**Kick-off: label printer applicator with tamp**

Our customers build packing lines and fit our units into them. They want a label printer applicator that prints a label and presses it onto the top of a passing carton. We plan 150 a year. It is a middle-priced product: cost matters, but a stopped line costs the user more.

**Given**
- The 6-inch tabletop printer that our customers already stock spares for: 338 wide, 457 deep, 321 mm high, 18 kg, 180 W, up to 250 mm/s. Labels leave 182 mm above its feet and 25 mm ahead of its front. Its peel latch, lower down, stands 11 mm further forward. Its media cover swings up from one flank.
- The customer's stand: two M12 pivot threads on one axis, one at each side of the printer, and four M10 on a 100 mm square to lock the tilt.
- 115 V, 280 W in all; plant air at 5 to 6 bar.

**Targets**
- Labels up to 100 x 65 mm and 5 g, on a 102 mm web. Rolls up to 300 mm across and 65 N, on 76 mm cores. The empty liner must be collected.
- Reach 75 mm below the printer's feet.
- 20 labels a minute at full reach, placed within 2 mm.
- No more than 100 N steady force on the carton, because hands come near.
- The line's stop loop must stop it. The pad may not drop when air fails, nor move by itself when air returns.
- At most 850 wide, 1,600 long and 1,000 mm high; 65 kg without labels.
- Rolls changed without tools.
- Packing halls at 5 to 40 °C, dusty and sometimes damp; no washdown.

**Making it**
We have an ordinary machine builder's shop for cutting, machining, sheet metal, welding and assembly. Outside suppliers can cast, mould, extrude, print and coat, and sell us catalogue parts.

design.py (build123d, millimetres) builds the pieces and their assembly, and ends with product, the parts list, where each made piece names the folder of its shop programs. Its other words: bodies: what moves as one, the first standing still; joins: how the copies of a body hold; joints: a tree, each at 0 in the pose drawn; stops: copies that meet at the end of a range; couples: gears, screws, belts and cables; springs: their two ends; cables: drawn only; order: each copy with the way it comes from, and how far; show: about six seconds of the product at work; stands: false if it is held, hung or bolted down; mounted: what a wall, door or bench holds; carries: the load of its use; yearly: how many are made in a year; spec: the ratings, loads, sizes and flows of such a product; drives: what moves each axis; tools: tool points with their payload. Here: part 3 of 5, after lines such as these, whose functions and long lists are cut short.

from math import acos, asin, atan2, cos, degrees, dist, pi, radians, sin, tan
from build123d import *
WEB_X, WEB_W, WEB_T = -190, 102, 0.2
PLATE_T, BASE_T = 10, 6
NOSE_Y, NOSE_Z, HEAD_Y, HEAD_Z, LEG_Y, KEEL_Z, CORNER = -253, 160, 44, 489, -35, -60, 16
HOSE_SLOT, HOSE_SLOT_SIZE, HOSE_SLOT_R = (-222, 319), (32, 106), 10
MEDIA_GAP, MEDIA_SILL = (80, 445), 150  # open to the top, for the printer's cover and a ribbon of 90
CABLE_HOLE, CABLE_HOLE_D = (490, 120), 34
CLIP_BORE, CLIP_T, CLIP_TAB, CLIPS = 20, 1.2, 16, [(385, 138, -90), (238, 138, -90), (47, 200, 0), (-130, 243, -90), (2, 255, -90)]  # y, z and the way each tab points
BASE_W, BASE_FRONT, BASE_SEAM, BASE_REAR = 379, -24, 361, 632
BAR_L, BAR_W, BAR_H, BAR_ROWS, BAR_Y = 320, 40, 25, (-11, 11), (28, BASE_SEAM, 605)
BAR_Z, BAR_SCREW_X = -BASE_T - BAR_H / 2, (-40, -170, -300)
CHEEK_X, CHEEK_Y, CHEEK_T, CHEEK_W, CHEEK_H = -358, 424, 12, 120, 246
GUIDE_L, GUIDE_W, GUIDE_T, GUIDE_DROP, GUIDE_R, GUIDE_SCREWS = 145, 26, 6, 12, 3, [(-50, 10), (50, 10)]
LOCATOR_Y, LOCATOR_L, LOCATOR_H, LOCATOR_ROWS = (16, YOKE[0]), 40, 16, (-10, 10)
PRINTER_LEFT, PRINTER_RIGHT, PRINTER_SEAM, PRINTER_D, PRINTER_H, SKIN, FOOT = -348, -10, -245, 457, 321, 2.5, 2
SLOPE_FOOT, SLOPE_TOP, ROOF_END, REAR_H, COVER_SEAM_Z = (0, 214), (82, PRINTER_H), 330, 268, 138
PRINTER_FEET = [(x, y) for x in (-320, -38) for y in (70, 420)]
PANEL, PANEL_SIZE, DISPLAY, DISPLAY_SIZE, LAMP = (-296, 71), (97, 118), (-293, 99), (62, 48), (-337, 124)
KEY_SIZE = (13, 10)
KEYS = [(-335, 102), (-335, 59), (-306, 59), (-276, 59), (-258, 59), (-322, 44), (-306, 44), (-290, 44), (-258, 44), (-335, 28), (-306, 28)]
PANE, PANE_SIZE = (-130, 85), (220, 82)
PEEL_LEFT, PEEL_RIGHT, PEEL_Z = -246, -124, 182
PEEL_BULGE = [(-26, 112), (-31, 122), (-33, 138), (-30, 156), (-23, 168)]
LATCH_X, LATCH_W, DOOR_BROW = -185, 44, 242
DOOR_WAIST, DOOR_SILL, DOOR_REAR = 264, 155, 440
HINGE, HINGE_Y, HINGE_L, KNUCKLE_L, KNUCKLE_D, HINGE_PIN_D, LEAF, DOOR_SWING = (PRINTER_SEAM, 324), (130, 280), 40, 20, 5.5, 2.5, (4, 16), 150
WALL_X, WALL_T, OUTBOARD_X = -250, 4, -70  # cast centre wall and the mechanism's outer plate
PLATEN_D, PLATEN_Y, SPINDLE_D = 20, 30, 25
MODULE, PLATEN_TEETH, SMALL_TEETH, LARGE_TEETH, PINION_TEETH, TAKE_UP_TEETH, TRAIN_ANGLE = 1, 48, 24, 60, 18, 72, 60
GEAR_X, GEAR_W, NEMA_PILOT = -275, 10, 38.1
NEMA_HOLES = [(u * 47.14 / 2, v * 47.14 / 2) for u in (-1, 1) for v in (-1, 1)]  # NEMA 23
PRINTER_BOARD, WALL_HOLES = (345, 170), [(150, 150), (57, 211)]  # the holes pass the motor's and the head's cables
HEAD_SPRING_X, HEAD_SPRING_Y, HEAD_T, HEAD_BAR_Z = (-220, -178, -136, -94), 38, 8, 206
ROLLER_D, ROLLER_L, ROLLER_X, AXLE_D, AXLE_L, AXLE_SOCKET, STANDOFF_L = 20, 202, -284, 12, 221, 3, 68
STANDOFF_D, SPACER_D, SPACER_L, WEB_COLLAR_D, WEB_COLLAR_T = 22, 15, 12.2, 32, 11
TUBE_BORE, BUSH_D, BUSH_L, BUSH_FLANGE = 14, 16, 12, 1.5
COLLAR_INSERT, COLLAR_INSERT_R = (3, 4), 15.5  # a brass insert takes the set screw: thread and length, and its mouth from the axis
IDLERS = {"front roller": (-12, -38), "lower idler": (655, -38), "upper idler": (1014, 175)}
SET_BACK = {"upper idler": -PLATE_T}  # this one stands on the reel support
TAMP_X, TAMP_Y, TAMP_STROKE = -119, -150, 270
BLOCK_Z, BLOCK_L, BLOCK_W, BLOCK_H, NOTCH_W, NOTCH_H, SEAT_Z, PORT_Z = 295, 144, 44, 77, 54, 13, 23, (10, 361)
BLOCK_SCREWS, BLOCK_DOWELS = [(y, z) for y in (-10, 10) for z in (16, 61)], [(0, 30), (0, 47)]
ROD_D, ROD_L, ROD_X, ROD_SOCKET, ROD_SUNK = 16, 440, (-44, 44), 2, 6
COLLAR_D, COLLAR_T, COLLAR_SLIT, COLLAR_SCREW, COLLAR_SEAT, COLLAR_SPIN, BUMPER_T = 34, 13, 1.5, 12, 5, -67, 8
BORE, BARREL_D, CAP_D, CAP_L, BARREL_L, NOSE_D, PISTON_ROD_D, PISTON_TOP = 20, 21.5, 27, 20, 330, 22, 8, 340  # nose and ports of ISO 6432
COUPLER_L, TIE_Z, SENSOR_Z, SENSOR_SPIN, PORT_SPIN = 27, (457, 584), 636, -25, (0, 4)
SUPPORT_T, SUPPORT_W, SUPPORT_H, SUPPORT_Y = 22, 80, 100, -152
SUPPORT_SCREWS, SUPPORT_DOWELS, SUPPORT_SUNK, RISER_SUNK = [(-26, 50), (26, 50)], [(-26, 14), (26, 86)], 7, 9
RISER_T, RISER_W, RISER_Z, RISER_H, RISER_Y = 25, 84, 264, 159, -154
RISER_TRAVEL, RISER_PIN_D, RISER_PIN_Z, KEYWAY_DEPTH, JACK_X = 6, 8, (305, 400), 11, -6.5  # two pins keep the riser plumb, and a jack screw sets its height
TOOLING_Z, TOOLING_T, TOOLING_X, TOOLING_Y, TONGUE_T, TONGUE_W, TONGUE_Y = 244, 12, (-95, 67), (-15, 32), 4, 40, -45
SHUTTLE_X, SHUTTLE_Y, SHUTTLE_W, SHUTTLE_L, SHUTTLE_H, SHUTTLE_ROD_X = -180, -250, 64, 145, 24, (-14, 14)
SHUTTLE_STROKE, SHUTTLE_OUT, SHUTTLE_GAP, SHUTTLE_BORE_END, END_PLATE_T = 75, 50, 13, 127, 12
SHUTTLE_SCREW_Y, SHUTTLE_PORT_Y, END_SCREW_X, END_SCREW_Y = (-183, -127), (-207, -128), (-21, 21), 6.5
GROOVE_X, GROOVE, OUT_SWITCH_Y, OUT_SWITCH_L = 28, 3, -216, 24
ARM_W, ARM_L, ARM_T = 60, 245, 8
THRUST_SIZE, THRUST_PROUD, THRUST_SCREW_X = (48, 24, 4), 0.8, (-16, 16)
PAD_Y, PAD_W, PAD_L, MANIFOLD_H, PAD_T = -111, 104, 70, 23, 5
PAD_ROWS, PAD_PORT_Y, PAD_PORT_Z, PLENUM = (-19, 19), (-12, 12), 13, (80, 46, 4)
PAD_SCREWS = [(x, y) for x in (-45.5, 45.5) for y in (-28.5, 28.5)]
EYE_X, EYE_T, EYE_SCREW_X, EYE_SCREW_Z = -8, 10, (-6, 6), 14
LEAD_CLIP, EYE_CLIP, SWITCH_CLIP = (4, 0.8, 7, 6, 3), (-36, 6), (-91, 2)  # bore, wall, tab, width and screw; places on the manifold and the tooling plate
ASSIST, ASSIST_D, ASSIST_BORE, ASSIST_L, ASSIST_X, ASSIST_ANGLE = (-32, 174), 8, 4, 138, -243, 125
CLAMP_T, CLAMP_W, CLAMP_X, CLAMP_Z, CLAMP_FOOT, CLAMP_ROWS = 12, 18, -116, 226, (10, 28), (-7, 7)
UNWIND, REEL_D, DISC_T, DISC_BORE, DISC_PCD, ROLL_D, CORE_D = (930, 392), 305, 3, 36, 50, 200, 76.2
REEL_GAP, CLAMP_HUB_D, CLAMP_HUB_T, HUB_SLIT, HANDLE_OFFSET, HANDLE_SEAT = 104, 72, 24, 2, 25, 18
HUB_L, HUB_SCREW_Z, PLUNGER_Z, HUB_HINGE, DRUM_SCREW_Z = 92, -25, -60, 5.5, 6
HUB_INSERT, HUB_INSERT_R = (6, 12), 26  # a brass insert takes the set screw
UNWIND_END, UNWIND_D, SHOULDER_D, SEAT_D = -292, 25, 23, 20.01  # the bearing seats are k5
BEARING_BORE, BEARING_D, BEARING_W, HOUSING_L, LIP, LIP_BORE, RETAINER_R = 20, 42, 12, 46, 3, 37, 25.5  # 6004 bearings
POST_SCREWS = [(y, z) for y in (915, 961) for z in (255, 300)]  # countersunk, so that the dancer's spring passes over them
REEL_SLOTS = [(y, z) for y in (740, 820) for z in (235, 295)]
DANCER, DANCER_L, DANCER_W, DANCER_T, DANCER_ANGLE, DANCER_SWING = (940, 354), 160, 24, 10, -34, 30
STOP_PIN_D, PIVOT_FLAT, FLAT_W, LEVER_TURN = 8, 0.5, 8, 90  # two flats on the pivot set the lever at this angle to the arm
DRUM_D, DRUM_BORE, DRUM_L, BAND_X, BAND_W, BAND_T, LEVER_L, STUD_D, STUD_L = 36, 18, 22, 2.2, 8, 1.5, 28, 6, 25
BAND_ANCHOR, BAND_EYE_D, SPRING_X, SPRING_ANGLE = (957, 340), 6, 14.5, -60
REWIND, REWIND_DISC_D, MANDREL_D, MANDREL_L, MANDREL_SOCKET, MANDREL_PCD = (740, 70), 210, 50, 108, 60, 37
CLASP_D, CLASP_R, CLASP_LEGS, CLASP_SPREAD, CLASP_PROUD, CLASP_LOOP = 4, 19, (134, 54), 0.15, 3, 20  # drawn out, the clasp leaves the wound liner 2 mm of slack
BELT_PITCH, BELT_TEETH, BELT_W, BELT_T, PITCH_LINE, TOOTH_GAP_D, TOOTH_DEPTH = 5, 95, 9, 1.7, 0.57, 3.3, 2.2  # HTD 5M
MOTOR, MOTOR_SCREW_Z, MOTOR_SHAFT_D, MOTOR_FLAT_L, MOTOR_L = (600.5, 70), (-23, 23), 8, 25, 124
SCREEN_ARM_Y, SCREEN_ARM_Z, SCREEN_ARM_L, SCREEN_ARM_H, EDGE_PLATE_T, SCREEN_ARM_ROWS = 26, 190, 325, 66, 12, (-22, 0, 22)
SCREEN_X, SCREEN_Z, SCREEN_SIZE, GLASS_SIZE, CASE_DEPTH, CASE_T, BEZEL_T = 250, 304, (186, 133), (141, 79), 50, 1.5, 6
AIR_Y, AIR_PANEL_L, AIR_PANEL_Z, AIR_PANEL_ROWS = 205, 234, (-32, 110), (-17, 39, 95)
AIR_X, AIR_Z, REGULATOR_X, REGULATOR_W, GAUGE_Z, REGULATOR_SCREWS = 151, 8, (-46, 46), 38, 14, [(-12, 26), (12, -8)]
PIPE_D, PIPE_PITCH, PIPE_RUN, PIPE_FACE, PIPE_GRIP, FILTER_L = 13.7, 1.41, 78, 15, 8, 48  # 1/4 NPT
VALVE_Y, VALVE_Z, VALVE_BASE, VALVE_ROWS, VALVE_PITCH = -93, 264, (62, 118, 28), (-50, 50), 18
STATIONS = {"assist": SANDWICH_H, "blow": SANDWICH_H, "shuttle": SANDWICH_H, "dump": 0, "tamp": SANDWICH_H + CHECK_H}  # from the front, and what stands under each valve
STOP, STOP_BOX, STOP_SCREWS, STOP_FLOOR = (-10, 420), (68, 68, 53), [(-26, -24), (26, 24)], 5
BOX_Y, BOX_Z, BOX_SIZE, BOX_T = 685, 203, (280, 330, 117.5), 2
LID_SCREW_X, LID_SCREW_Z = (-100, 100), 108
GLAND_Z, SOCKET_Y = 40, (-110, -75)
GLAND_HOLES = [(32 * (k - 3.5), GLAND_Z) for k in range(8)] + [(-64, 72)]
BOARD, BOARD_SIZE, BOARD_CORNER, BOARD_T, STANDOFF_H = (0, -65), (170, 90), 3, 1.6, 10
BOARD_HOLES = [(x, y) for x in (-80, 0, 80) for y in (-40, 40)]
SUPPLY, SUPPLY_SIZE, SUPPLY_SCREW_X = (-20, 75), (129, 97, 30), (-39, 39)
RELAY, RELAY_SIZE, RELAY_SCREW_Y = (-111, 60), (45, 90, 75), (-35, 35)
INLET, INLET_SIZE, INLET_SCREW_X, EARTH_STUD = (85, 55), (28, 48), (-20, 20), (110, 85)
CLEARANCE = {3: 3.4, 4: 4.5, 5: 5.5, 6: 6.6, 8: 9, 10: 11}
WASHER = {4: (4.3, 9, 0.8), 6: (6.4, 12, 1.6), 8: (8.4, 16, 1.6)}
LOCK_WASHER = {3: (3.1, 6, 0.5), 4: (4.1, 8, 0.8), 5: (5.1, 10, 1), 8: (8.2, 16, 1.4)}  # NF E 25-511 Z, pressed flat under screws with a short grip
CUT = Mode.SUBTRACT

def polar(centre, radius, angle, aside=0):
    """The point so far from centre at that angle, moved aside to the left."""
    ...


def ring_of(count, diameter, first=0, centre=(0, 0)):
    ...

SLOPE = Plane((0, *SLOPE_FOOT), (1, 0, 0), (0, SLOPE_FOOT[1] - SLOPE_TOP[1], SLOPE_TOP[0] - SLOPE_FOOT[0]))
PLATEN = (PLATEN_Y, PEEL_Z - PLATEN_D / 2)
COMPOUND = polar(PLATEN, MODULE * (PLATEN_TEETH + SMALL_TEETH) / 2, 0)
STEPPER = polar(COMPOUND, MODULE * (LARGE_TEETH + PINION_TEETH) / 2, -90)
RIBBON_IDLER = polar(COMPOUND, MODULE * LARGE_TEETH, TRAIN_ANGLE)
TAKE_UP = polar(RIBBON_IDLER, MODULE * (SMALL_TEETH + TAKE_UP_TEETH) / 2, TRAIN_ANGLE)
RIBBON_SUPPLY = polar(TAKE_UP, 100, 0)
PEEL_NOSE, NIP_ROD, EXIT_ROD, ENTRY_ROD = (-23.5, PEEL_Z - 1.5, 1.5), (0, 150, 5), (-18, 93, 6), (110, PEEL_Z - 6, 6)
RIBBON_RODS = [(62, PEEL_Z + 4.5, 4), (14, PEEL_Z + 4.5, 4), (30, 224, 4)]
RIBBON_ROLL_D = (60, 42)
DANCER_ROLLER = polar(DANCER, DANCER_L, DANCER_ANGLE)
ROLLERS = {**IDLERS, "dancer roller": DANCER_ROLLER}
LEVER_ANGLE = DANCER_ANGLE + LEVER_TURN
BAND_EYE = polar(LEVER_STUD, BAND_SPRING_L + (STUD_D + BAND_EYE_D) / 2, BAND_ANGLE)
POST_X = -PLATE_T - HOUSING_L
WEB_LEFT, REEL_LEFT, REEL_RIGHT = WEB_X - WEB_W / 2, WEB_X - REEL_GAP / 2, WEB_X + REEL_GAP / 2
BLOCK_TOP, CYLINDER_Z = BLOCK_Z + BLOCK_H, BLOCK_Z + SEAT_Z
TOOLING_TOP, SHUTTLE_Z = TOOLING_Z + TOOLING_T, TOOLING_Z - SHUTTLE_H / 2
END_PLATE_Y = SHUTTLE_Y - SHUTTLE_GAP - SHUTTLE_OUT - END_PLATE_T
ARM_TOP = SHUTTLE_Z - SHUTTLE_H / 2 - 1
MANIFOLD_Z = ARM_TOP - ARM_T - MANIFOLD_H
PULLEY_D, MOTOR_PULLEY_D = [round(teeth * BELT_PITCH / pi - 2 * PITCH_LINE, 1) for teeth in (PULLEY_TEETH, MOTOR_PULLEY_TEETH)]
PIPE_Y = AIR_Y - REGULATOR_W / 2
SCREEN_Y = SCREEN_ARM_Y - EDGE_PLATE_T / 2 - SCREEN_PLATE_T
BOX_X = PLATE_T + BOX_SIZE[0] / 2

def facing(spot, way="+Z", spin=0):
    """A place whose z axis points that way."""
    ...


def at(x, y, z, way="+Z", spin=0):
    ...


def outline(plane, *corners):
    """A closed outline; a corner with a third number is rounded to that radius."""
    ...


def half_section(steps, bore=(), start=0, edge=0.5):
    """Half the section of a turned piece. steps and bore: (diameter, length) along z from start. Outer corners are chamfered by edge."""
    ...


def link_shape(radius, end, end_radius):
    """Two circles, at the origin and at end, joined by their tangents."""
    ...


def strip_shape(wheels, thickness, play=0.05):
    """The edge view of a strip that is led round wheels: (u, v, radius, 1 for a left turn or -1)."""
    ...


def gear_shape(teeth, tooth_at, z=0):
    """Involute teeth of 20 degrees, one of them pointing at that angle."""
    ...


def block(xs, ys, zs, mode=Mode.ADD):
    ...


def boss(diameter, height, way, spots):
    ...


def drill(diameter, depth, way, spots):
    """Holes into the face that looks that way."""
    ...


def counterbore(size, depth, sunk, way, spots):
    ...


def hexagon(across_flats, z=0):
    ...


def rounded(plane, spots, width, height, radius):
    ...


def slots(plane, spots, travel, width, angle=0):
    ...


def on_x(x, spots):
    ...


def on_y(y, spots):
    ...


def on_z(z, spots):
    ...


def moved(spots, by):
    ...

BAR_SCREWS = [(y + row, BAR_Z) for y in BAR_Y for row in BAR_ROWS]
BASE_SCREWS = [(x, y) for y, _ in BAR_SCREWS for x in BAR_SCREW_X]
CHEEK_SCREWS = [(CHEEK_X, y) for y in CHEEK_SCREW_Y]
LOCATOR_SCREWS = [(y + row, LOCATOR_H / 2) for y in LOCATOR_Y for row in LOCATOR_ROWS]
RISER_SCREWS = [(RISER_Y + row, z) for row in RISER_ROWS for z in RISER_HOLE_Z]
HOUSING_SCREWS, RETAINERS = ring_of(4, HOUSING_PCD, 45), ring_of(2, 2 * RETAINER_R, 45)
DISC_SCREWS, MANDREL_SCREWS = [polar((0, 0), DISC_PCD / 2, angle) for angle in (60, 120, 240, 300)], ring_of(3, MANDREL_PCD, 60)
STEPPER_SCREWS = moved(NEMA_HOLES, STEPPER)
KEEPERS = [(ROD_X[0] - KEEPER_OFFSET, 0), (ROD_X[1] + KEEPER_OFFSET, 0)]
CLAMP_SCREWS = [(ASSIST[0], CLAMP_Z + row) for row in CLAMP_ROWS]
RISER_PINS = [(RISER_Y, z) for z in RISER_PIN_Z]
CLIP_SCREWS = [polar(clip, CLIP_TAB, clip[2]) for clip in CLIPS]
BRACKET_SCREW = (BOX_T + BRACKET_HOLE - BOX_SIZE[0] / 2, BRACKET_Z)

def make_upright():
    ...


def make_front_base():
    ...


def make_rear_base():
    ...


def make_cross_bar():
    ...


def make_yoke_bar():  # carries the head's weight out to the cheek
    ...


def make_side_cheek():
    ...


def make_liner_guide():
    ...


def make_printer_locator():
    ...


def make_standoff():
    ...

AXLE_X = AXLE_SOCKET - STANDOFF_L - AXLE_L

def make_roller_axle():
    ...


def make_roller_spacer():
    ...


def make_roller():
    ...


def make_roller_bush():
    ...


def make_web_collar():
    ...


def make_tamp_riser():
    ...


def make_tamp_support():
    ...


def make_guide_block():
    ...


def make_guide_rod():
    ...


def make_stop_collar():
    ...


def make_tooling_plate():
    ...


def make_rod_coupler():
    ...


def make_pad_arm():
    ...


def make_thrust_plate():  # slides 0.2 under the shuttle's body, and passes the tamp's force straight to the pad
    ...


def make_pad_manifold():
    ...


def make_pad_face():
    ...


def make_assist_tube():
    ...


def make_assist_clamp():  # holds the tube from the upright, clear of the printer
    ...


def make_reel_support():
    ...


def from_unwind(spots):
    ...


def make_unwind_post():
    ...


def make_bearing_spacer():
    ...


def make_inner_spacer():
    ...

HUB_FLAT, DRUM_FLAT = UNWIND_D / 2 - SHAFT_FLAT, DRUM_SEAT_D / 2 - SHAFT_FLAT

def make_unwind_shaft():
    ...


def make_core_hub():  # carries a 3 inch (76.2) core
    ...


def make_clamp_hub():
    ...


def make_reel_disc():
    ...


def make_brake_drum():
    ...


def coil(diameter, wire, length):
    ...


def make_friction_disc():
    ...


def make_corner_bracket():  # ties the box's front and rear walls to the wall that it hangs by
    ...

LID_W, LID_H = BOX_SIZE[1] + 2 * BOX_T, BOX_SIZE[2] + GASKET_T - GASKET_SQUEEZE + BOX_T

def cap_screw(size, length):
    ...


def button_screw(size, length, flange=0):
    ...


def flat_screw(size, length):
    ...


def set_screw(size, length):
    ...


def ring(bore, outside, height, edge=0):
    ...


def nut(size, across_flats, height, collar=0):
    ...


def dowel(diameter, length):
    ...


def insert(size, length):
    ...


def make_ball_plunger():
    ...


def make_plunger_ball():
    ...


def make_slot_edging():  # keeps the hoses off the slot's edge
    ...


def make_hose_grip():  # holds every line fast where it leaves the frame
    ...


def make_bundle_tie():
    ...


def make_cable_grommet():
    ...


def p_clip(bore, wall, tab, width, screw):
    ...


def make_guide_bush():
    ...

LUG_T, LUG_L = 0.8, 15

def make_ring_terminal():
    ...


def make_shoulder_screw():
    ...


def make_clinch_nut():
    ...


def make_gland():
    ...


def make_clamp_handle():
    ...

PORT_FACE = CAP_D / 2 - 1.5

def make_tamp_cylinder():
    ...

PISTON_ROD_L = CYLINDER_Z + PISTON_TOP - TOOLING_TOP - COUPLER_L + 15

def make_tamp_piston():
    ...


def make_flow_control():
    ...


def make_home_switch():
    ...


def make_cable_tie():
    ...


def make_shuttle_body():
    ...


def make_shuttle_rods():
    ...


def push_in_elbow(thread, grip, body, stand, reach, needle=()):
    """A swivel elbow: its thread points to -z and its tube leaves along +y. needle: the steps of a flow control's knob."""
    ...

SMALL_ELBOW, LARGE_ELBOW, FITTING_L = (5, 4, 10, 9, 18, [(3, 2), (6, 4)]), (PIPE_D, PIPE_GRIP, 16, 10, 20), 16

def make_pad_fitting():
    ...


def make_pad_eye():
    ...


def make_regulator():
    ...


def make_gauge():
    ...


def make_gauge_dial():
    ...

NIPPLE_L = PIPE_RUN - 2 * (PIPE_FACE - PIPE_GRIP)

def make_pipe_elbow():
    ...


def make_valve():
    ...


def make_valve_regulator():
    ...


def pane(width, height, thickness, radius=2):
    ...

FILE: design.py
def make_belt():
    span = (MOTOR[0] - REWIND[0], MOTOR[1] - REWIND[1])
    with BuildPart() as part:
        extrude(link_shape(PULLEY_D / 2 + BELT_T, span, MOTOR_PULLEY_D / 2 + BELT_T), BELT_W)
        extrude(link_shape(PULLEY_D / 2, span, MOTOR_PULLEY_D / 2), BELT_W, mode=CUT)
    return part.part


def make_brake_band():
    eye, anchor = from_unwind([BAND_EYE, BAND_ANCHOR])
    with BuildPart() as part:
        extrude(strip_shape([(*eye, 0, -1), (0, 0, DRUM_D / 2, -1), (*anchor, 0, -1)], BAND_T, 0), BAND_W, dir=(0, 0, 1))
        for spot, outside, bore in ((eye, BAND_EYE_D, BAND_EYE_D - 2 * BAND_T), (anchor, STUD_D + 2 * BAND_T, STUD_D + 0.1)):
            boss(outside, BAND_W, "+Z", on_z(0, [spot]))
            drill(bore, BAND_W, "-Z", on_z(0, [spot]))
    return part.part


def make_power_supply():
    length, width, height = SUPPLY_SIZE
    with BuildPart() as part:
        block((-length / 2, length / 2), (-width / 2, width / 2), (0, height))
        block((length / 2 - 14, length / 2), (-width / 2, width / 2), (16, height), CUT)
        boss(6, 2, "+Z", [(length / 2 - 7, 9.5 * k, 16) for k in range(-3, 4)])
        extrude(slots(Plane.XY.offset(height), [(10 * k - 8, 0) for k in range(-4, 5)], 70, 4, 90), -1, mode=CUT)
        drill(3, 5, "-Z", [(x, 0, 0) for x in SUPPLY_SCREW_X])
    return part.part


RELAY_TERMINALS = [(8 * (k - 2), y) for y in (-37, 37) for k in range(5)]  # 24 V in the front row, mains in the rear


def make_safety_relay():
    length, width, height = RELAY_SIZE
    with BuildPart() as part:
        extrude(rounded(Plane.XY, [(0, 0)], length, width, 1.5), height - 15)
        extrude(rounded(Plane.XY, [(0, 0)], length, width - 32, 1.5), height)
        drill(5, 3, "+Z", on_z(height - 15, RELAY_TERMINALS))
        drill(3, 5, "-Z", [(0, y, 0) for y in RELAY_SCREW_Y])
    return part.part


def make_stop_box():
    length, width, height = STOP_BOX
    with BuildPart() as part:
        extrude(rounded(Plane.XY, [(0, 0)], length, width, 6), height)
        chamfer(part.faces().sort_by(Axis.Z)[-1].edges(), 2)
        boss(30, 10, "+Z", [(0, 0, height)])
        drill(22, 20, "+Z", [(0, 0, height + 10)])
        boss(15, 14, "-Y", [(0, -width / 2, height / 2)])  # gland
        counterbore(4, height, height - STOP_FLOOR, "+Z", on_z(height, STOP_SCREWS))
    return part.part


def make_stop_button():
    with BuildPart() as part:
        revolve(half_section([(22, 26), (40, 12)], start=STOP_BOX[2] - 10, edge=3), Axis.Z)
    return part.part


def make_mains_inlet():
    with BuildPart() as part:
        extrude(rounded(Plane.XY, [(0, 0)], *INLET_SIZE, 1), -28)
        extrude(rounded(Plane.XY, [(0, 0)], 2 * INLET_SCREW_X[1] + 10, INLET_SIZE[1] + 10, 5), 3)
        extrude(rounded(Plane.XY.offset(3), [(0, 11)], 24, 17, 3), -15, mode=CUT)
        block((-9, 9), (-21, -9), (3, 6))  # switch
        drill(CLEARANCE[3], 3, "-Z", [(x, 0, 0) for x in INLET_SCREW_X])
    return part.part


def make_line_socket():
    with BuildPart() as part:
        revolve(half_section([(16, 11), (14, 13)], start=-11), Axis.Z)
        extrude(hexagon(19), 4)
        drill(10, 8, "+Z", [(0, 0, 13)])
    return part.part


# ---------------------------------------------------------------- the printer, a bought unit

def printer_side(x, inset=0, floor=FOOT):
    with BuildSketch(Plane.YZ.offset(x)) as sketch:
        add(outline(Plane.XY, (0, floor), (PRINTER_D, floor), (PRINTER_D, REAR_H, 20), (ROOF_END, PRINTER_H, 40), (*SLOPE_TOP, 6), (*SLOPE_FOOT, 15)))
        if inset:
            offset(amount=-inset, kind=Kind.INTERSECTION)
    return sketch.sketch


def printer_shell(part, outer, seam):
    way = (1 if seam > outer else -1, 0, 0)
    extrude(printer_side(outer), abs(seam - outer) - 0.4, dir=way)
    fillet(part.faces().sort_by(Axis.X)[0 if way[0] > 0 else -1].edges().filter_by(lambda e: e.center().Z > FOOT + 1), 3)
    extrude(printer_side(outer + SKIN * way[0], SKIN, -20), abs(seam - outer), dir=way, mode=CUT)
    block((PEEL_LEFT, PEEL_RIGHT), (-1, SKIN + 1), (85, PEEL_Z + 10), CUT)


PRINTER_SOCKETS = [(-300, 50), (-300, 150)]


def hinge_leaves(side, knuckles):
    """The leaves on one side of the roof's seam; their edges meet when the cover lies open."""
    x, z = HINGE
    for y in HINGE_Y:
        block((x + side * LEAF[0], x + side * LEAF[1]), (y - HINGE_L / 2, y + HINGE_L / 2), (PRINTER_H, z + LEAF[0] * tan(radians(90 - DOOR_SWING / 2))))
        for a, b in knuckles:
            block((x + side * 0.4, x + side * LEAF[0]), (y + a, y + b), (PRINTER_H, z))
            boss(KNUCKLE_D, abs(b - a), "+Y", [(x, y + min(a, b), z)])
        drill(HINGE_PIN_D + (0.05 if side > 0 else -0.01), HINGE_L, "-Y", [(x, y - HINGE_L / 2, z)])


def make_printer_cover():
    with BuildPart() as part:
        printer_shell(part, PRINTER_LEFT, PRINTER_SEAM)
        block((PRINTER_LEFT, PRINTER_SEAM), (0, 1), (COVER_SEAM_Z - 0.8, COVER_SEAM_Z + 0.8), CUT)
        extrude(rounded(SLOPE, [PANEL], *PANEL_SIZE, 4), -1.5, mode=CUT)
        extrude(rounded(SLOPE, [PANEL], 20, 12, 4), -SKIN - 1, mode=CUT)
        extrude(rounded(Plane.XZ.offset(-PRINTER_D), PRINTER_SOCKETS, 34, 22, 3), -6)
        drill(7.2, SKIN + 6, "+Y", on_y(PRINTER_D + 6, PRINTER_SOCKETS[:1]))
        extrude(outline(Plane.XZ.offset(-305), (-333, PRINTER_H), (-296, PRINTER_H), (-304, PRINTER_H + 4), (-331, PRINTER_H + 8)), 14, dir=(0, 1, 0))  # folded aerial
        hinge_leaves(-1, [(side * (KNUCKLE_L / 2 + 0.3), side * HINGE_L / 2) for side in (-1, 1)])
    return part.part


def door_room(gap=0):
    """What of the media side swings up: the roof, the window's slope, and the side wall within the upright's gap."""
    with BuildPart() as room:
        extrude(outline(Plane.XZ.offset(5), (PRINTER_SEAM, DOOR_BROW), (PRINTER_RIGHT - 9, DOOR_BROW), (PRINTER_RIGHT, DOOR_WAIST), (0, DOOR_WAIST), (0, HEAD_Z), (PRINTER_SEAM, HEAD_Z)),
                SLOPE_TOP[0], dir=(0, 1, 0))
        block((PRINTER_SEAM, 0), (0, PRINTER_D + 5), (DOOR_WAIST, HEAD_Z))
        extrude(outline(Plane.YZ, (MEDIA_GAP[0] + 3 - gap, DOOR_SILL - gap), (DOOR_REAR + gap, DOOR_SILL - gap), (DOOR_REAR + gap, DOOR_WAIST), (MEDIA_GAP[0] - 19 - gap, DOOR_WAIST)),
                PRINTER_RIGHT - 2 * SKIN)
    return room.part


def make_printer_skirt():
    with BuildPart() as part:
        printer_shell(part, PRINTER_RIGHT, PRINTER_SEAM)
        add(door_room(0.5), mode=CUT)
        block((PEEL_RIGHT + 2, PEEL_RIGHT + 3.5), (0, 1), (FOOT, PEEL_Z + 10), CUT)
        block((PRINTER_SEAM, OUTBOARD_X), (PRINTER_D - SKIN - 1, PRINTER_D), (PEEL_Z - 14, PEEL_Z + 8), CUT)  # the web comes in here
    return part.part


def make_printer_door():
    with BuildPart() as part:
        printer_shell(part, PRINTER_RIGHT, PRINTER_SEAM)
        add(door_room(), mode=Mode.INTERSECT)
        hinge_leaves(1, [(-KNUCKLE_L / 2, KNUCKLE_L / 2)])
        extrude(rounded(SLOPE.offset(1), [PANE], *PANE_SIZE, 3), -SKIN - 2, mode=CUT)
        extrude(rounded(Plane.XY.offset(PRINTER_H), [(-183, 283)], 84, 80, 3), -1, mode=CUT)
    return part.part


def make_key_panel():
    here = lambda spots: moved(spots, (-PANEL[0], -PANEL[1]))
    with BuildPart() as part:
        extrude(rounded(Plane.XY.offset(-1.5), [(0, 0)], *PANEL_SIZE, 4), 2.5)
        extrude(rounded(Plane.XY, here(KEYS), KEY_SIZE[0] + 2, KEY_SIZE[1] + 2, 2), 1, mode=CUT)
        extrude(rounded(Plane.XY, here([DISPLAY]), *DISPLAY_SIZE, 2), 1, mode=CUT)
        drill(5, 1, "+Z", on_z(1, here([LAMP])))
    return part.part


LCD_SIZE = (DISPLAY_SIZE[0] - 10, DISPLAY_SIZE[1] - 11)


def make_display_frame():
    with BuildPart() as part:
        extrude(rounded(Plane.XY, [(0, 0)], *DISPLAY_SIZE, 2), 1.5)
        extrude(rounded(Plane.XY, [(0, 0)], *LCD_SIZE, 1), 1.5, mode=CUT)
    return part.part


CHEEK_INSIDE = (PEEL_LEFT + 2, PEEL_RIGHT - 10)


def make_peel_cover():
    front = [(-26, 103), *PEEL_BULGE]
    with BuildPart() as part:
        for x, thickness in ((PEEL_LEFT, 2), (CHEEK_INSIDE[1], 10)):
            extrude(outline(Plane.YZ.offset(x), (6, 85), (-20, 85), (-25, 93), *front, (-23, PEEL_Z), (6, PEEL_Z)), thickness, dir=(1, 0, 0))
        extrude(outline(Plane.YZ.offset(PEEL_LEFT), *front, *[(y + 2, z) for y, z in front[::-1]]), PEEL_RIGHT - PEEL_LEFT, dir=(1, 0, 0))
        for y, z, radius in (NIP_ROD, EXIT_ROD):
            boss(2 * radius, PEEL_RIGHT - PEEL_LEFT - 2, "+X", [(PEEL_LEFT + 1, y, z)])
    return part.part


def make_peel_latch():
    back = PEEL_BULGE[:4]
    with BuildPart() as part:
        extrude(outline(Plane.YZ, *back, (-33, 155), (-36, 138), (-33, 124), (-36, 113)), LATCH_W / 2, both=True)
    return part.part


def make_peel_bar():
    y, z, radius = PEEL_NOSE
    with BuildPart() as part:
        extrude(slots(Plane.YZ.offset(CHEEK_INSIDE[0]), [(y + 15, z)], 30, 2 * radius), CHEEK_INSIDE[1] - CHEEK_INSIDE[0])
    return part.part


def make_printer_frame():
    inner = WALL_X + WALL_T
    with BuildPart() as part:
        block((PRINTER_LEFT + SKIN, PRINTER_RIGHT - SKIN), (SKIN, PRINTER_D - SKIN), (FOOT, FOOT + 4))
        boss(24, 14, "+Z", on_z(0, PRINTER_FEET))
        drill(6, 12, "-Z", on_z(0, PRINTER_FEET))
        extrude(printer_side(WALL_X, SKIN + 0.5), WALL_T)
        extrude(outline(Plane.YZ.offset(OUTBOARD_X), (6, FOOT), (135, FOOT), (135, 200), (70, 235), (24, 235), (6, 210)), WALL_T, dir=(1, 0, 0))
        for y, z, radius in (ENTRY_ROD, *RIBBON_RODS):
            boss(2 * radius, OUTBOARD_X - inner, "+X", [(inner, y, z)])
        block((inner, OUTBOARD_X), (HEAD_SPRING_Y - 9, HEAD_SPRING_Y + 9), (HEAD_BAR_Z, HEAD_BAR_Z + 4))
        studs = [COMPOUND, RIBBON_IDLER]
        boss(8, WALL_X - GEAR_X + 1, "-X", on_x(WALL_X, studs))
        boss(14, 3.8, "-X", on_x(WALL_X, studs))
        boss(12, 2, "-X", on_x(GEAR_X - 0.2, studs))
        boss(22, 3.8, "-X", on_x(WALL_X, [TAKE_UP, RIBBON_SUPPLY]))
        drill(8.1, WALL_T + 4, "+X", on_x(inner, [TAKE_UP, RIBBON_SUPPLY]))
        drill(NEMA_PILOT + 0.1, WALL_T, "+X", on_x(inner, [STEPPER]))
        drill(4, WALL_T, "+X", on_x(inner, STEPPER_SCREWS))
        drill(16, WALL_T, "-X", [(x, *PLATEN) for x in (WALL_X, OUTBOARD_X)])
        drill(10, WALL_T, "-X", on_x(WALL_X, WALL_HOLES))
    return part.part


def make_print_head():
    with BuildPart() as part:
        extrude(outline(Plane.YZ.offset(WALL_X + WALL_T), (21, 0, 1), (55, 0, 1), (55, HEAD_T), (21, HEAD_T)), OUTBOARD_X - WALL_X - WALL_T, dir=(1, 0, 0))
    return part.part


GEAR_STEP = GEAR_W + 1


def make_platen():
    with BuildPart() as part:
        revolve(half_section([(8, WALL_X + WALL_T + 0.2 - GEAR_X - GEAR_STEP), (PLATEN_D, OUTBOARD_X - WALL_X - WALL_T - 0.4), (8, WALL_T + 2)],
                             start=GEAR_STEP), Axis.Z)
    return part.part


def spur_gear(teeth, tooth_at):
    with BuildPart() as part:
        extrude(gear_shape(teeth, tooth_at, GEAR_STEP), GEAR_W, dir=(0, 0, 1))
        drill(8, GEAR_W, "-Z", [(0, 0, GEAR_STEP)])
    return part.part


def compound_gear(large_at, small_at):
    with BuildPart() as part:
        extrude(gear_shape(LARGE_TEETH, large_at), GEAR_W, dir=(0, 0, 1))
        extrude(gear_shape(SMALL_TEETH, small_at, GEAR_W), GEAR_STEP, dir=(0, 0, 1))
        drill(8.1, GEAR_W + GEAR_STEP, "-Z", [(0, 0, 0)])
    return part.part


ROTOR_Z = WALL_X + WALL_T - GEAR_X


def make_stepper():
    with BuildPart() as part:
        extrude(rounded(Plane.XY.offset(ROTOR_Z), [(0, 0)], 57, 57, 6), 56)
        boss(NEMA_PILOT, 1.6, "-Z", [(0, 0, ROTOR_Z)])
        drill(CLEARANCE[4], 5, "-Z", on_z(ROTOR_Z, NEMA_HOLES))
        extrude(rounded(Plane.XY.offset(ROTOR_Z + 5), ring_of(4, 78, 45), 17, 17, 4), 51, mode=CUT)
        drill(6.1, 53.6, "-Z", [(0, 0, ROTOR_Z - 1.6)])
        drill(30.4, 36.4, "-Z", [(0, 0, ROTOR_Z + 9.8)])
    return part.part


def make_stepper_rotor():
    with BuildPart() as part:
        extrude(gear_shape(PINION_TEETH, 90 + 180 / PINION_TEETH), GEAR_W, dir=(0, 0, 1))
        revolve(half_section([(6, ROTOR_Z + 10), (30, 36), (6, 5)]), Axis.Z)
    return part.part


def make_ribbon_spindle():
    with BuildPart() as part:
        revolve(half_section([(8, ROTOR_Z + 6.2), (48, 2.8), (SPINDLE_D, OUTBOARD_X - WALL_X - 12)], start=-6), Axis.Z)
    return part.part


def make_ribbon_encoder():
    with BuildPart() as part:
        revolve(half_section([(16, GEAR_W - 1), (50, 1)], [(8, GEAR_W)], GEAR_STEP, 0), Axis.Z)
        drill(3, 1, "+Z", on_z(GEAR_STEP + GEAR_W, ring_of(20, 42)))
    return part.part


def make_printer_board():
    with BuildPart() as part:
        block((-100, 100), (-70, 70), (8, 9.6))
        boss(7, 8, "+Z", on_z(0, [(u, v) for u in (-92, 92) for v in (-62, 62)]))
        extrude(rounded(Plane.XY.offset(9.6), [(-20, 10), (30, 15), (-60, -30)], 22, 22, 1), 2.5)
        extrude(rounded(Plane.XY.offset(9.6), [(88, v) for v in (-35, 0, 35)] + [(-90, v) for v in (-30, 0, 30)], 14, 22, 1), 11)
    return part.part


# ---------------------------------------------------------------- labels and ribbon

def strip(wheels, thickness):
    with BuildPart() as part:
        extrude(strip_shape(wheels, thickness), WEB_W, dir=(0, 0, 1))
    return part.part


def make_web():
    r, nose = ROLLER_D / 2, BASE_FRONT - GUIDE_T + GUIDE_R
    return strip([(*UNWIND, ROLL_D / 2, 1), (*DANCER_ROLLER, r, -1), (*IDLERS["upper idler"], r, -1), (*ENTRY_ROD, 1), (*PEEL_NOSE, 1), (*NIP_ROD, -1),
                  (*EXIT_ROD, 1), (nose, GUIDE_T - GUIDE_R, GUIDE_R, 1), (nose, GUIDE_R - GUIDE_DROP, GUIDE_R, 1),
                  (*IDLERS["front roller"], r, 1), (*IDLERS["lower idler"], r, 1), (*REWIND, MANDREL_D / 2 + CLASP_PROUD, 1)], WEB_T)


def make_ribbon():
    return strip([(*RIBBON_SUPPLY, RIBBON_ROLL_D[0] / 2, -1), *[(*rod, -1) for rod in RIBBON_RODS], (*TAKE_UP, RIBBON_ROLL_D[1] / 2, -1)], 0.1)


def along_x(x, spots, way="+X", spin=0):
    return [at(x, y, z, way, spin) for y, z in spots]


def along_y(y, spots, way="-Y"):
    return [at(x, y, z, way) for x, z in spots]


def along_z(z, spots, way="+Z", spin=0):
    return [at(x, y, z, way, spin) for x, y in spots]


def on_rollers(x, rollers, way="+X", spin=0):
    return [at(x + SET_BACK.get(name, 0), *axis, way, spin) for name, axis in rollers.items()]


def on_slope(spot, lift=0):
    return at(0, 0, 0) * SLOPE.location * Pos(*spot, lift)


TAMP = (TAMP_X, TAMP_Y)
RODS = [(TAMP_X + x, TAMP_Y) for x in ROD_X]
COLLAR_Z = BLOCK_TOP + TAMP_STROKE + BUMPER_T
REELS = [(POST_X, *UNWIND), (-HOUSING_L, *REWIND)]
WEB_COLLARS = [(WEB_LEFT - 0.4 - WEB_COLLAR_T, *axis) for axis in IDLERS.values()] + [(WEB_LEFT + WEB_W + 0.4, *axis) for axis in list(IDLERS.values())[1:]]
ROLLER_BUSHES = [place for ends in zip(on_rollers(ROLLER_X, ROLLERS), on_rollers(ROLLER_X + ROLLER_L, ROLLERS, "-X")) for place in ends]
DANCER_AT, LEVER_AT = at(-STANDOFF_L, *DANCER, "+X", DANCER_ANGLE), at(BUSH_FLANGE - PLATE_T, *DANCER, "+X", LEVER_ANGLE)
CORE_HUB_AT, CLAMP_HUB_AT, MANDREL_AT = at(REEL_RIGHT, *UNWIND, "+X"), at(REEL_LEFT - DISC_T, *UNWIND, "+X"), at(REEL_RIGHT, *REWIND, "+X")
PLUNGERS = [CORE_HUB_AT * facing((x, 0, PLUNGER_Z), way) for way, x in (("-X", -CORE_D / 2), ("+X", CORE_D / 2))]
REGULATORS = [(AIR_X + x, PIPE_Y) for x in REGULATOR_X]
FILTER_Z, PANEL_BACK = AIR_Z + PIPE_RUN, AIR_Y + EDGE_PLATE_T
BOX, SCREEN_AT = (BOX_X, BOX_Y), at(SCREEN_X, SCREEN_Y, SCREEN_Z, "-Y")
BOX_FRONT, BOX_REAR, BOX_RIGHT = BOX_Y - BOX_SIZE[1] / 2, BOX_Y + BOX_SIZE[1] / 2, PLATE_T + BOX_SIZE[0]
GLANDS, SOCKETS = moved(GLAND_HOLES, (BOX_X, BOX_Z)), [(BOX_Y + y, BOX_Z + GLAND_Z) for y in SOCKET_Y]
LID_SCREWS = [(BOX_X + x, BOX_Z + LID_SCREW_Z) for x in LID_SCREW_X]

LID_SEATS = along_y(BOX_FRONT - BOX_T, LID_SCREWS) + along_y(BOX_REAR + BOX_T, LID_SCREWS, "+Y")
INLET_SCREWS = [(BOX_X + INLET[0] + x, BOX_Z + INLET[1]) for x in INLET_SCREW_X]
BRACKET_SCREWS, EARTH, LID_TOP = moved([BRACKET_SCREW], (BOX_X, BOX_Z)), moved([EARTH_STUD], BOX)[0], BOX_Z + LID_H
LUGS = [(BOX_Z + BOX_T + 3.2 + LUG_T * k, spin) for k, spin in enumerate((90, 180, 225, 290))] + [(LID_TOP - BOX_T - 3.2 - LUG_T, 270)]  # height and heading
BOARD_SCREWS = moved(moved(BOARD_HOLES, BOARD), BOX)
VALVES = [(PLATE_T + 34, VALVE_Y + VALVE_PITCH * (k - 2), VALVE_Z + VALVE_BASE[2] + lift) for k, lift in enumerate(STATIONS.values())]
LEAD_CLIPS = [at(*moved([SWITCH_CLIP], TAMP)[0], TOOLING_TOP), at(WEB_X + EYE_CLIP[0], PAD_Y - PAD_L / 2, MANIFOLD_Z + EYE_CLIP[1], "-Y", 90)]
ASSIST_ELBOW_SPIN = 35
TIES = [Plane(spot, (*polar((0, 0), 1, heading + 90), 0), (*polar((0, 0), 1, heading), 0))
        for spot, heading in (((-101, -270, 276), 210), ((-206, -320, 266), 182), ((-296, -280, 274), 120))]

if __name__ == "__main__":
    cross_bar, locator, standoff, axle, roller, bush = make_cross_bar(), make_printer_locator(), make_standoff(), make_roller_axle(), make_roller(), make_roller_bush()
    web_collar, guide_bush, guide_rod, stop_collar, reel_disc = make_web_collar(), make_guide_bush(), make_guide_rod(), make_stop_collar(), make_reel_disc()
    spacer, friction_disc, stud, clinch_nut, gland = make_bearing_spacer(), make_friction_disc(), make_shoulder_screw(), make_clinch_nut(), make_gland()
    roller_spacer, bracket, cable_clip, lug = make_roller_spacer(), make_corner_bracket(), p_clip(CLIP_BORE, CLIP_T, CLIP_TAB, 12, 4), make_ring_terminal()
    plunger, plunger_ball, inner_spacer, lead_clip, bundle_tie = make_ball_plunger(), make_plunger_ball(), make_inner_spacer(), p_clip(*LEAD_CLIP), make_bundle_tie()
    valve_regulator, riser_pin, hinge_pin = make_valve_regulator(), dowel(RISER_PIN_D, 20), dowel(HINGE_PIN_D, HINGE_L)
    washer_4, axle_washer, nyloc_3, nyloc_4, nut_4 = ring(*WASHER[4]), ring(6.4, 18, WASHER[6][2]), nut(3, 5.5, 2.4, 1.6), nut(4, 7, 3.2, 1.8), nut(4, 7, 3.2)
    flow_control, cable_tie, pad_fitting, small_elbow, large_elbow = make_flow_control(), make_cable_tie(), make_pad_fitting(), push_in_elbow(*SMALL_ELBOW), push_in_elbow(*LARGE_ELBOW)
    regulator, gauge, dial, pipe_elbow, valve, line_socket = make_regulator(), make_gauge(), make_gauge_dial(), make_pipe_elbow(), make_valve(), make_line_socket()
    spindle, key, head_spring = make_ribbon_spindle(), pane(*KEY_SIZE, 2), coil(12, 1.2, HEAD_BAR_Z - PEEL_Z - 0.5 - HEAD_T)
    outer_ring, inner_ring = ring(27.06, BEARING_D, BEARING_W, 0.3), ring(BEARING_BORE, 27, BEARING_W)
    bearing_places = [at(x + step, y, z, "+X") for x, y, z in REELS for step in (0, HOUSING_L - LIP - BEARING_W)]
    washer_6, washer_8, lock_nut, bumper, nipple = ring(*WASHER[6]), ring(*WASHER[8]), nut(16, 24, 8), ring(ROD_D - 0.3, 30, BUMPER_T, 1), ring(9, PIPE_D, NIPPLE_L, 0.5)
    seal, platen_bearing, board_standoff, dowel_5, stop_pin = ring(8.8, 19, 2), ring(8.1, 16, WALL_T), ring(3, 4.2, STANDOFF_H), dowel(5, 20), dowel(STOP_PIN_D, 24)
    cap = {size: cap_screw(*size) for size in [(3, 16), (3, 20), (4, 12), (4, 16), (4, 20), (5, 16), (5, 20), (5, 70), (6, 16), (6, 20), (6, 25), (6, 45), (8, 20), (8, 25), (8, 35), (8, 90)]}
    button = {size: button_screw(*size) for size in [(3, 6), (3, 10), (4, 8), (4, 10), (4, 12), (4, 16), (4, 20), (5, 8), (5, 12), (6, 12), (8, 16)]}
    flat = {size: flat_screw(*size) for size in [(4, 12), (4, 20), (5, 16), (8, 25)]}
    grub = {size: set_screw(*size) for size in [(3, 6), (4, 6), (5, 6), (5, 16), (6, 12)]}
    retainer, collar_insert = button_screw(5, 8, 11.8), insert(*COLLAR_INSERT)
    lock_washer = {size: ring(*sizes) for size, sizes in LOCK_WASHER.items()}
    assembly = Compound(children=[
        at(0, 0, 0) * make_upright(),  # Upright-1
        *[at(0, y, BAR_Z) * cross_bar for y in BAR_Y[::2]],  # Cross bar
        at(0, BASE_SEAM, BAR_Z) * make_yoke_bar(),  # Yoke bar-1
        *[p * cap[8, 25] for p in along_x(PLATE_T, BAR_SCREWS)],  # Bar screw
        at(0, 0, 0) * make_front_base(),  # Front base-1
        at(0, 0, 0) * make_rear_base(),  # Rear base-1
        *[p * flat[5, 16] for p in along_z(0, BASE_SCREWS)],  # Base screw
        at(CHEEK_X, CHEEK_Y, 0) * make_side_cheek(),  # Side cheek-1
        at(*CHEEK_SCREWS[0], -BASE_T - BAR_H, "-Z") * cap[6, 45],  # Yoke screw-1
        at(*CHEEK_SCREWS[1], -BASE_T, "-Z") * cap[6, 20],  # Cheek screw-1
        at(WEB_X, BASE_FRONT, 0) * make_liner_guide(),  # Liner guide-1
        *[p * flat[4, 12] for p in along_z(GUIDE_T, moved(GUIDE_SCREWS, (WEB_X, BASE_FRONT)))],  # Guide screw
        *[at(0, y, LOCATOR_H / 2) * locator for y in LOCATOR_Y],  # Printer locator
        *[p * flat[4, 20] for p in along_x(PRINTER_RIGHT, LOCATOR_SCREWS, "-X")],  # Locator screw
        at(0, *CABLE_HOLE, "+X") * make_cable_grommet(),  # Cable grommet-1
        at(0, *HOSE_SLOT, "+X") * make_slot_edging(),  # Slot edging-1
        at(0, *HOSE_SLOT, "+X") * make_hose_grip(),  # Hose grip-1
        *[at(0, 0, 0) * tie.location * bundle_tie for tie in TIES],  # Bundle tie
        *[at(PLATE_T, y, z, "+X", tab) * cable_clip for y, z, tab in CLIPS],  # Cable clip
        *[p * washer_4 for p in along_x(PLATE_T + 2 * CLIP_T, CLIP_SCREWS)],  # Clip washer
        *[p * button[4, 8] for p in along_x(PLATE_T + 2 * CLIP_T + WASHER[4][2], CLIP_SCREWS)],  # Clip screw

        *[p * standoff for p in on_rollers(-STANDOFF_L, IDLERS)],  # Standoff
        *[p * cap[8, 90] for p in on_rollers(PLATE_T, IDLERS)],  # Standoff screw
        *[p * axle for p in on_rollers(AXLE_X, ROLLERS)],  # Roller axle
        *[p * roller_spacer for p in on_rollers(-STANDOFF_L, ROLLERS, "-X")],  # Roller spacer
        *[p * roller for p in on_rollers(ROLLER_X, ROLLERS)],  # Roller
        *[p * bush for p in ROLLER_BUSHES],  # Bush
        *[p * axle_washer for p in on_rollers(AXLE_X, ROLLERS, "-X")],  # Axle washer
        *[p * button[6, 12] for p in on_rollers(AXLE_X - WASHER[6][2], ROLLERS, "-X")],  # Axle screw
        *[at(*spot, "+X", -90) * web_collar for spot in WEB_COLLARS],  # Web collar
        *[at(x + WEB_COLLAR_T / 2, y, z - COLLAR_INSERT_R, "-Z") * collar_insert for x, y, z in WEB_COLLARS],  # Collar insert
        *[at(x + WEB_COLLAR_T / 2, y, z - ROLLER_D / 2 - 6, "-Z") * grub[3, 6] for x, y, z in WEB_COLLARS],  # Collar set screw

        at(0, RISER_Y, RISER_Z) * make_tamp_riser(),  # Tamp riser-1
        *[p * riser_pin for p in along_x(PLATE_T, RISER_PINS, "-X")],  # Riser pin
        at(JACK_X, RISER_Y, RISER_PIN_Z[1] + RISER_PIN_D / 2 + 16) * grub[5, 16],  # Jack screw-1
        *[p * dowel_5 for p in along_x(9 - RISER_T, moved(SUPPORT_DOWELS, (SUPPORT_Y, BLOCK_Z)), "-X")],  # Support dowel
        *[p * washer_8 for p in along_x(-RISER_T, RISER_SCREWS, "-X")],  # Riser washer
        *[p * cap[8, 35] for p in along_x(-RISER_T - WASHER[8][2], RISER_SCREWS, "-X")],  # Riser screw
        at(-RISER_T, SUPPORT_Y, BLOCK_Z) * make_tamp_support(),  # Tamp support-1
        *[p * cap[8, 35] for p in along_x(-RISER_SUNK, moved(SUPPORT_SCREWS, (SUPPORT_Y, BLOCK_Z)))],  # Support screw
        at(*TAMP, BLOCK_Z) * make_guide_block(),  # Guide block-1
        *[p * cap[6, 25] for p in along_x(-RISER_T - SUPPORT_SUNK, moved(BLOCK_SCREWS, (TAMP_Y, BLOCK_Z)))],  # Block screw
        *[p * dowel_5 for p in along_x(TAMP_X + BLOCK_L / 2 - 9, moved(BLOCK_DOWELS, (TAMP_Y, BLOCK_Z)))],  # Block dowel
        *[p * guide_bush for p in along_z(BLOCK_TOP, RODS, "-Z") + along_z(BLOCK_Z, RODS)],  # Guide bush
        *[p * button[5, 8] for p in along_z(BLOCK_TOP, moved(KEEPERS, TAMP)) + along_z(BLOCK_Z, moved(KEEPERS, TAMP), "-Z")],  # Bush screw
        at(*TAMP, CYLINDER_Z) * make_tamp_cylinder(),  # Tamp cylinder-1
        at(*TAMP, CYLINDER_Z + PISTON_TOP - PISTON_ROD_L) * make_tamp_piston(),  # Tamp piston-1
        at(*TAMP, BLOCK_Z + NOTCH_H, "-Z") * nut(NOSE_D, 32, 10),  # Nose nut-1
        *[at(*TAMP, CYLINDER_Z, spin=spin) * facing((0, -PORT_FACE, z), "-Y") * flow_control for z, spin in zip(PORT_Z, PORT_SPIN)],  # Flow control
        at(*TAMP, SENSOR_Z, spin=SENSOR_SPIN) * make_home_switch(),  # Home switch-1
        *[at(*TAMP, z) * cable_tie for z in TIE_Z],  # Cable tie
        *[p * guide_rod for p in along_z(TOOLING_TOP - ROD_SOCKET, RODS)],  # Guide rod
        *[p * lock_washer[8] for p in along_z(TOOLING_Z + ROD_SUNK, RODS, "-Z")],  # Rod lock washer
        *[p * button[8, 16] for p in along_z(TOOLING_Z + ROD_SUNK - LOCK_WASHER[8][2], RODS, "-Z")],  # Rod screw
        *[p * bumper for p in along_z(COLLAR_Z - BUMPER_T, RODS)],  # Bumper
        *[p * stop_collar for p in along_z(COLLAR_Z, RODS, spin=COLLAR_SPIN)],  # Stop collar
        *[p * facing((COLLAR_SCREW, -COLLAR_SEAT, COLLAR_T / 2), "-Y") * cap[4, 12] for p in along_z(COLLAR_Z, RODS, spin=COLLAR_SPIN)],  # Collar screw
        at(*TAMP, TOOLING_Z) * make_tooling_plate(),  # Tooling plate-1
        at(*TAMP, TOOLING_TOP) * make_rod_coupler(),  # Rod coupler-1
        at(*TAMP, TOOLING_TOP + COUPLER_L) * nut(8, 13, 4),  # Jam nut-1
        at(SHUTTLE_X, SHUTTLE_Y, SHUTTLE_Z) * make_shuttle_body(),  # Shuttle body-1
        *[at(SHUTTLE_X + x, SHUTTLE_Y + 1, SHUTTLE_Z, "+Y") * seal for x in SHUTTLE_ROD_X],  # Shuttle seal
        at(SHUTTLE_X, SHUTTLE_Y, SHUTTLE_Z + 3, "-Y") * dowel(7, SHUTTLE_GAP - 1),  # Shuttle bumper-1
        at(SHUTTLE_X, END_PLATE_Y, SHUTTLE_Z) * make_shuttle_rods(),  # Shuttle rods-1
        at(SHUTTLE_X - GROOVE_X, OUT_SWITCH_Y + OUT_SWITCH_L / 2, TOOLING_Z - GROOVE) * pane(GROOVE, OUT_SWITCH_L, GROOVE + 1, 0.5),  # Out switch-1
        *[at(SHUTTLE_X, y, TOOLING_Z + t) * washer_6 for y, t in zip(SHUTTLE_SCREW_Y, (TONGUE_T, TOOLING_T))],  # Shuttle washer
        at(SHUTTLE_X, SHUTTLE_SCREW_Y[0], TOOLING_Z + TONGUE_T + WASHER[6][2]) * cap_screw(6, 12),  # Tongue screw-1
        at(SHUTTLE_X, SHUTTLE_SCREW_Y[1], TOOLING_TOP + WASHER[6][2]) * cap[6, 20],  # Shuttle screw-1
        *[at(SHUTTLE_X - SHUTTLE_W / 2, y, SHUTTLE_Z, "-X", 180) * small_elbow for y in SHUTTLE_PORT_Y],  # Tube elbow
        at(SHUTTLE_X, END_PLATE_Y, ARM_TOP) * make_pad_arm(),  # Pad arm-1
        *[at(SHUTTLE_X + x, END_PLATE_Y + END_SCREW_Y, ARM_TOP - ARM_T, "-Z") * flat[5, 16] for x in END_SCREW_X],  # Arm screw
        at(SHUTTLE_X, PAD_Y, ARM_TOP + THRUST_PROUD) * make_thrust_plate(),  # Thrust plate-1
        *[at(SHUTTLE_X + x, PAD_Y, ARM_TOP + THRUST_PROUD - THRUST_SIZE[2] + 1.7) * button[3, 6] for x in THRUST_SCREW_X],  # Thrust screw
        at(WEB_X, PAD_Y, MANIFOLD_Z) * make_pad_manifold(),  # Pad manifold-1
        *[at(WEB_X, PAD_Y + row, ARM_TOP - ARM_T / 2) * button[5, 12] for row in PAD_ROWS],  # Manifold screw
        at(WEB_X, PAD_Y, MANIFOLD_Z) * make_pad_face(),  # Pad face-1
        *[p * flat[4, 12] for p in along_z(MANIFOLD_Z - PAD_T, moved(PAD_SCREWS, (WEB_X, PAD_Y)), "-Z")],  # Pad screw
        *[at(WEB_X - PAD_W / 2, PAD_Y + y, MANIFOLD_Z + PAD_PORT_Z, "-X") * pad_fitting for y in PAD_PORT_Y],  # Pad fitting
        at(WEB_X + EYE_X, PAD_Y - PAD_L / 2, MANIFOLD_Z) * make_pad_eye(),  # Pad eye-1
        *[at(WEB_X + EYE_X + x, PAD_Y - PAD_L / 2 - EYE_T, MANIFOLD_Z + EYE_SCREW_Z, "-Y") * cap[3, 16] for x in EYE_SCREW_X],  # Eye screw
        *[p * lead_clip for p in LEAD_CLIPS],  # Lead clip
        *[p * Pos(LEAD_CLIP[2], 0, 2 * LEAD_CLIP[1]) * button[3, 6] for p in LEAD_CLIPS],  # Small clip screw
        at(0, ASSIST[0], CLAMP_Z) * make_assist_clamp(),  # Assist clamp-1
        *[p * cap[4, 20] for p in along_x(PLATE_T, CLAMP_SCREWS)],  # Clamp screw
        at(ASSIST_X, *ASSIST, "+X", ASSIST_ANGLE) * make_assist_tube(),  # Assist tube-1
        at(ASSIST_X, *ASSIST, "-X") * grub[5, 6],  # Tube plug-1
        at(CLAMP_X, ASSIST[0], ASSIST[1] - ASSIST_D / 2 - 6, "-Z") * grub[4, 6],  # Tube set screw-1
        at(ASSIST_X + ASSIST_L, *ASSIST, "+X", ASSIST_ELBOW_SPIN) * push_in_elbow(*SMALL_ELBOW[:5]),  # Assist elbow-1

        at(0, *UNWIND) * make_reel_support(),  # Reel support-1
        *[p * washer_8 for p in along_x(-PLATE_T, REEL_SLOTS, "-X")],  # Reel washer
        *[p * cap[8, 20] for p in along_x(-PLATE_T - WASHER[8][2], REEL_SLOTS, "-X")],  # Reel screw
        at(POST_X, *UNWIND) * make_unwind_post(),  # Unwind post-1
        *[p * flat[8, 25] for p in along_x(0, POST_SCREWS)],  # Post screw
        *[p * outer_ring for p in bearing_places],  # Bearing outer
        *[p * inner_ring for p in bearing_places],  # Bearing inner
        *[at(x + BEARING_W, y, z, "+X") * spacer for x, y, z in REELS],  # Bearing spacer
        *[at(x + BEARING_W, y, z, "+X") * inner_spacer for x, y, z in REELS],  # Inner spacer
        *[p * retainer for x, y, z in REELS for p in along_x(x, moved(RETAINERS, (y, z)), "-X")],  # Bearing screw
        at(UNWIND_END, *UNWIND, "+X") * make_unwind_shaft(),  # Unwind shaft-1
        CORE_HUB_AT * make_core_hub(),  # Core hub-1
        CORE_HUB_AT * facing((0, HUB_INSERT_R, HUB_SCREW_Z), "+Y") * insert(*HUB_INSERT),  # Hub insert-1
        CORE_HUB_AT * facing((0, HUB_FLAT + 12, HUB_SCREW_Z), "+Y") * grub[6, 12],  # Hub set screw-1
        *[p * plunger for p in PLUNGERS],  # Ball plunger
        *[p * plunger_ball for p in PLUNGERS],  # Plunger ball
        CLAMP_HUB_AT * make_clamp_hub(),  # Clamp hub-1
        CLAMP_HUB_AT * facing((-HANDLE_OFFSET, -HANDLE_SEAT, -CLAMP_HUB_T / 2), "-Y", -90) * make_clamp_handle(),  # Clamp handle-1
        *[p * reel_disc for p in (CORE_HUB_AT, CLAMP_HUB_AT)],  # Reel disc
        *[p * Pos(*spot, DISC_T) * button[4, 12] for p in (CORE_HUB_AT, CLAMP_HUB_AT) for spot in DISC_SCREWS],  # Disc screw
        at(WEB_LEFT, *UNWIND, "+X") * ring(CORE_D, ROLL_D, WEB_W),  # Label roll-1
        at(-PLATE_T, *UNWIND, "+X") * make_brake_drum(),  # Brake drum-1
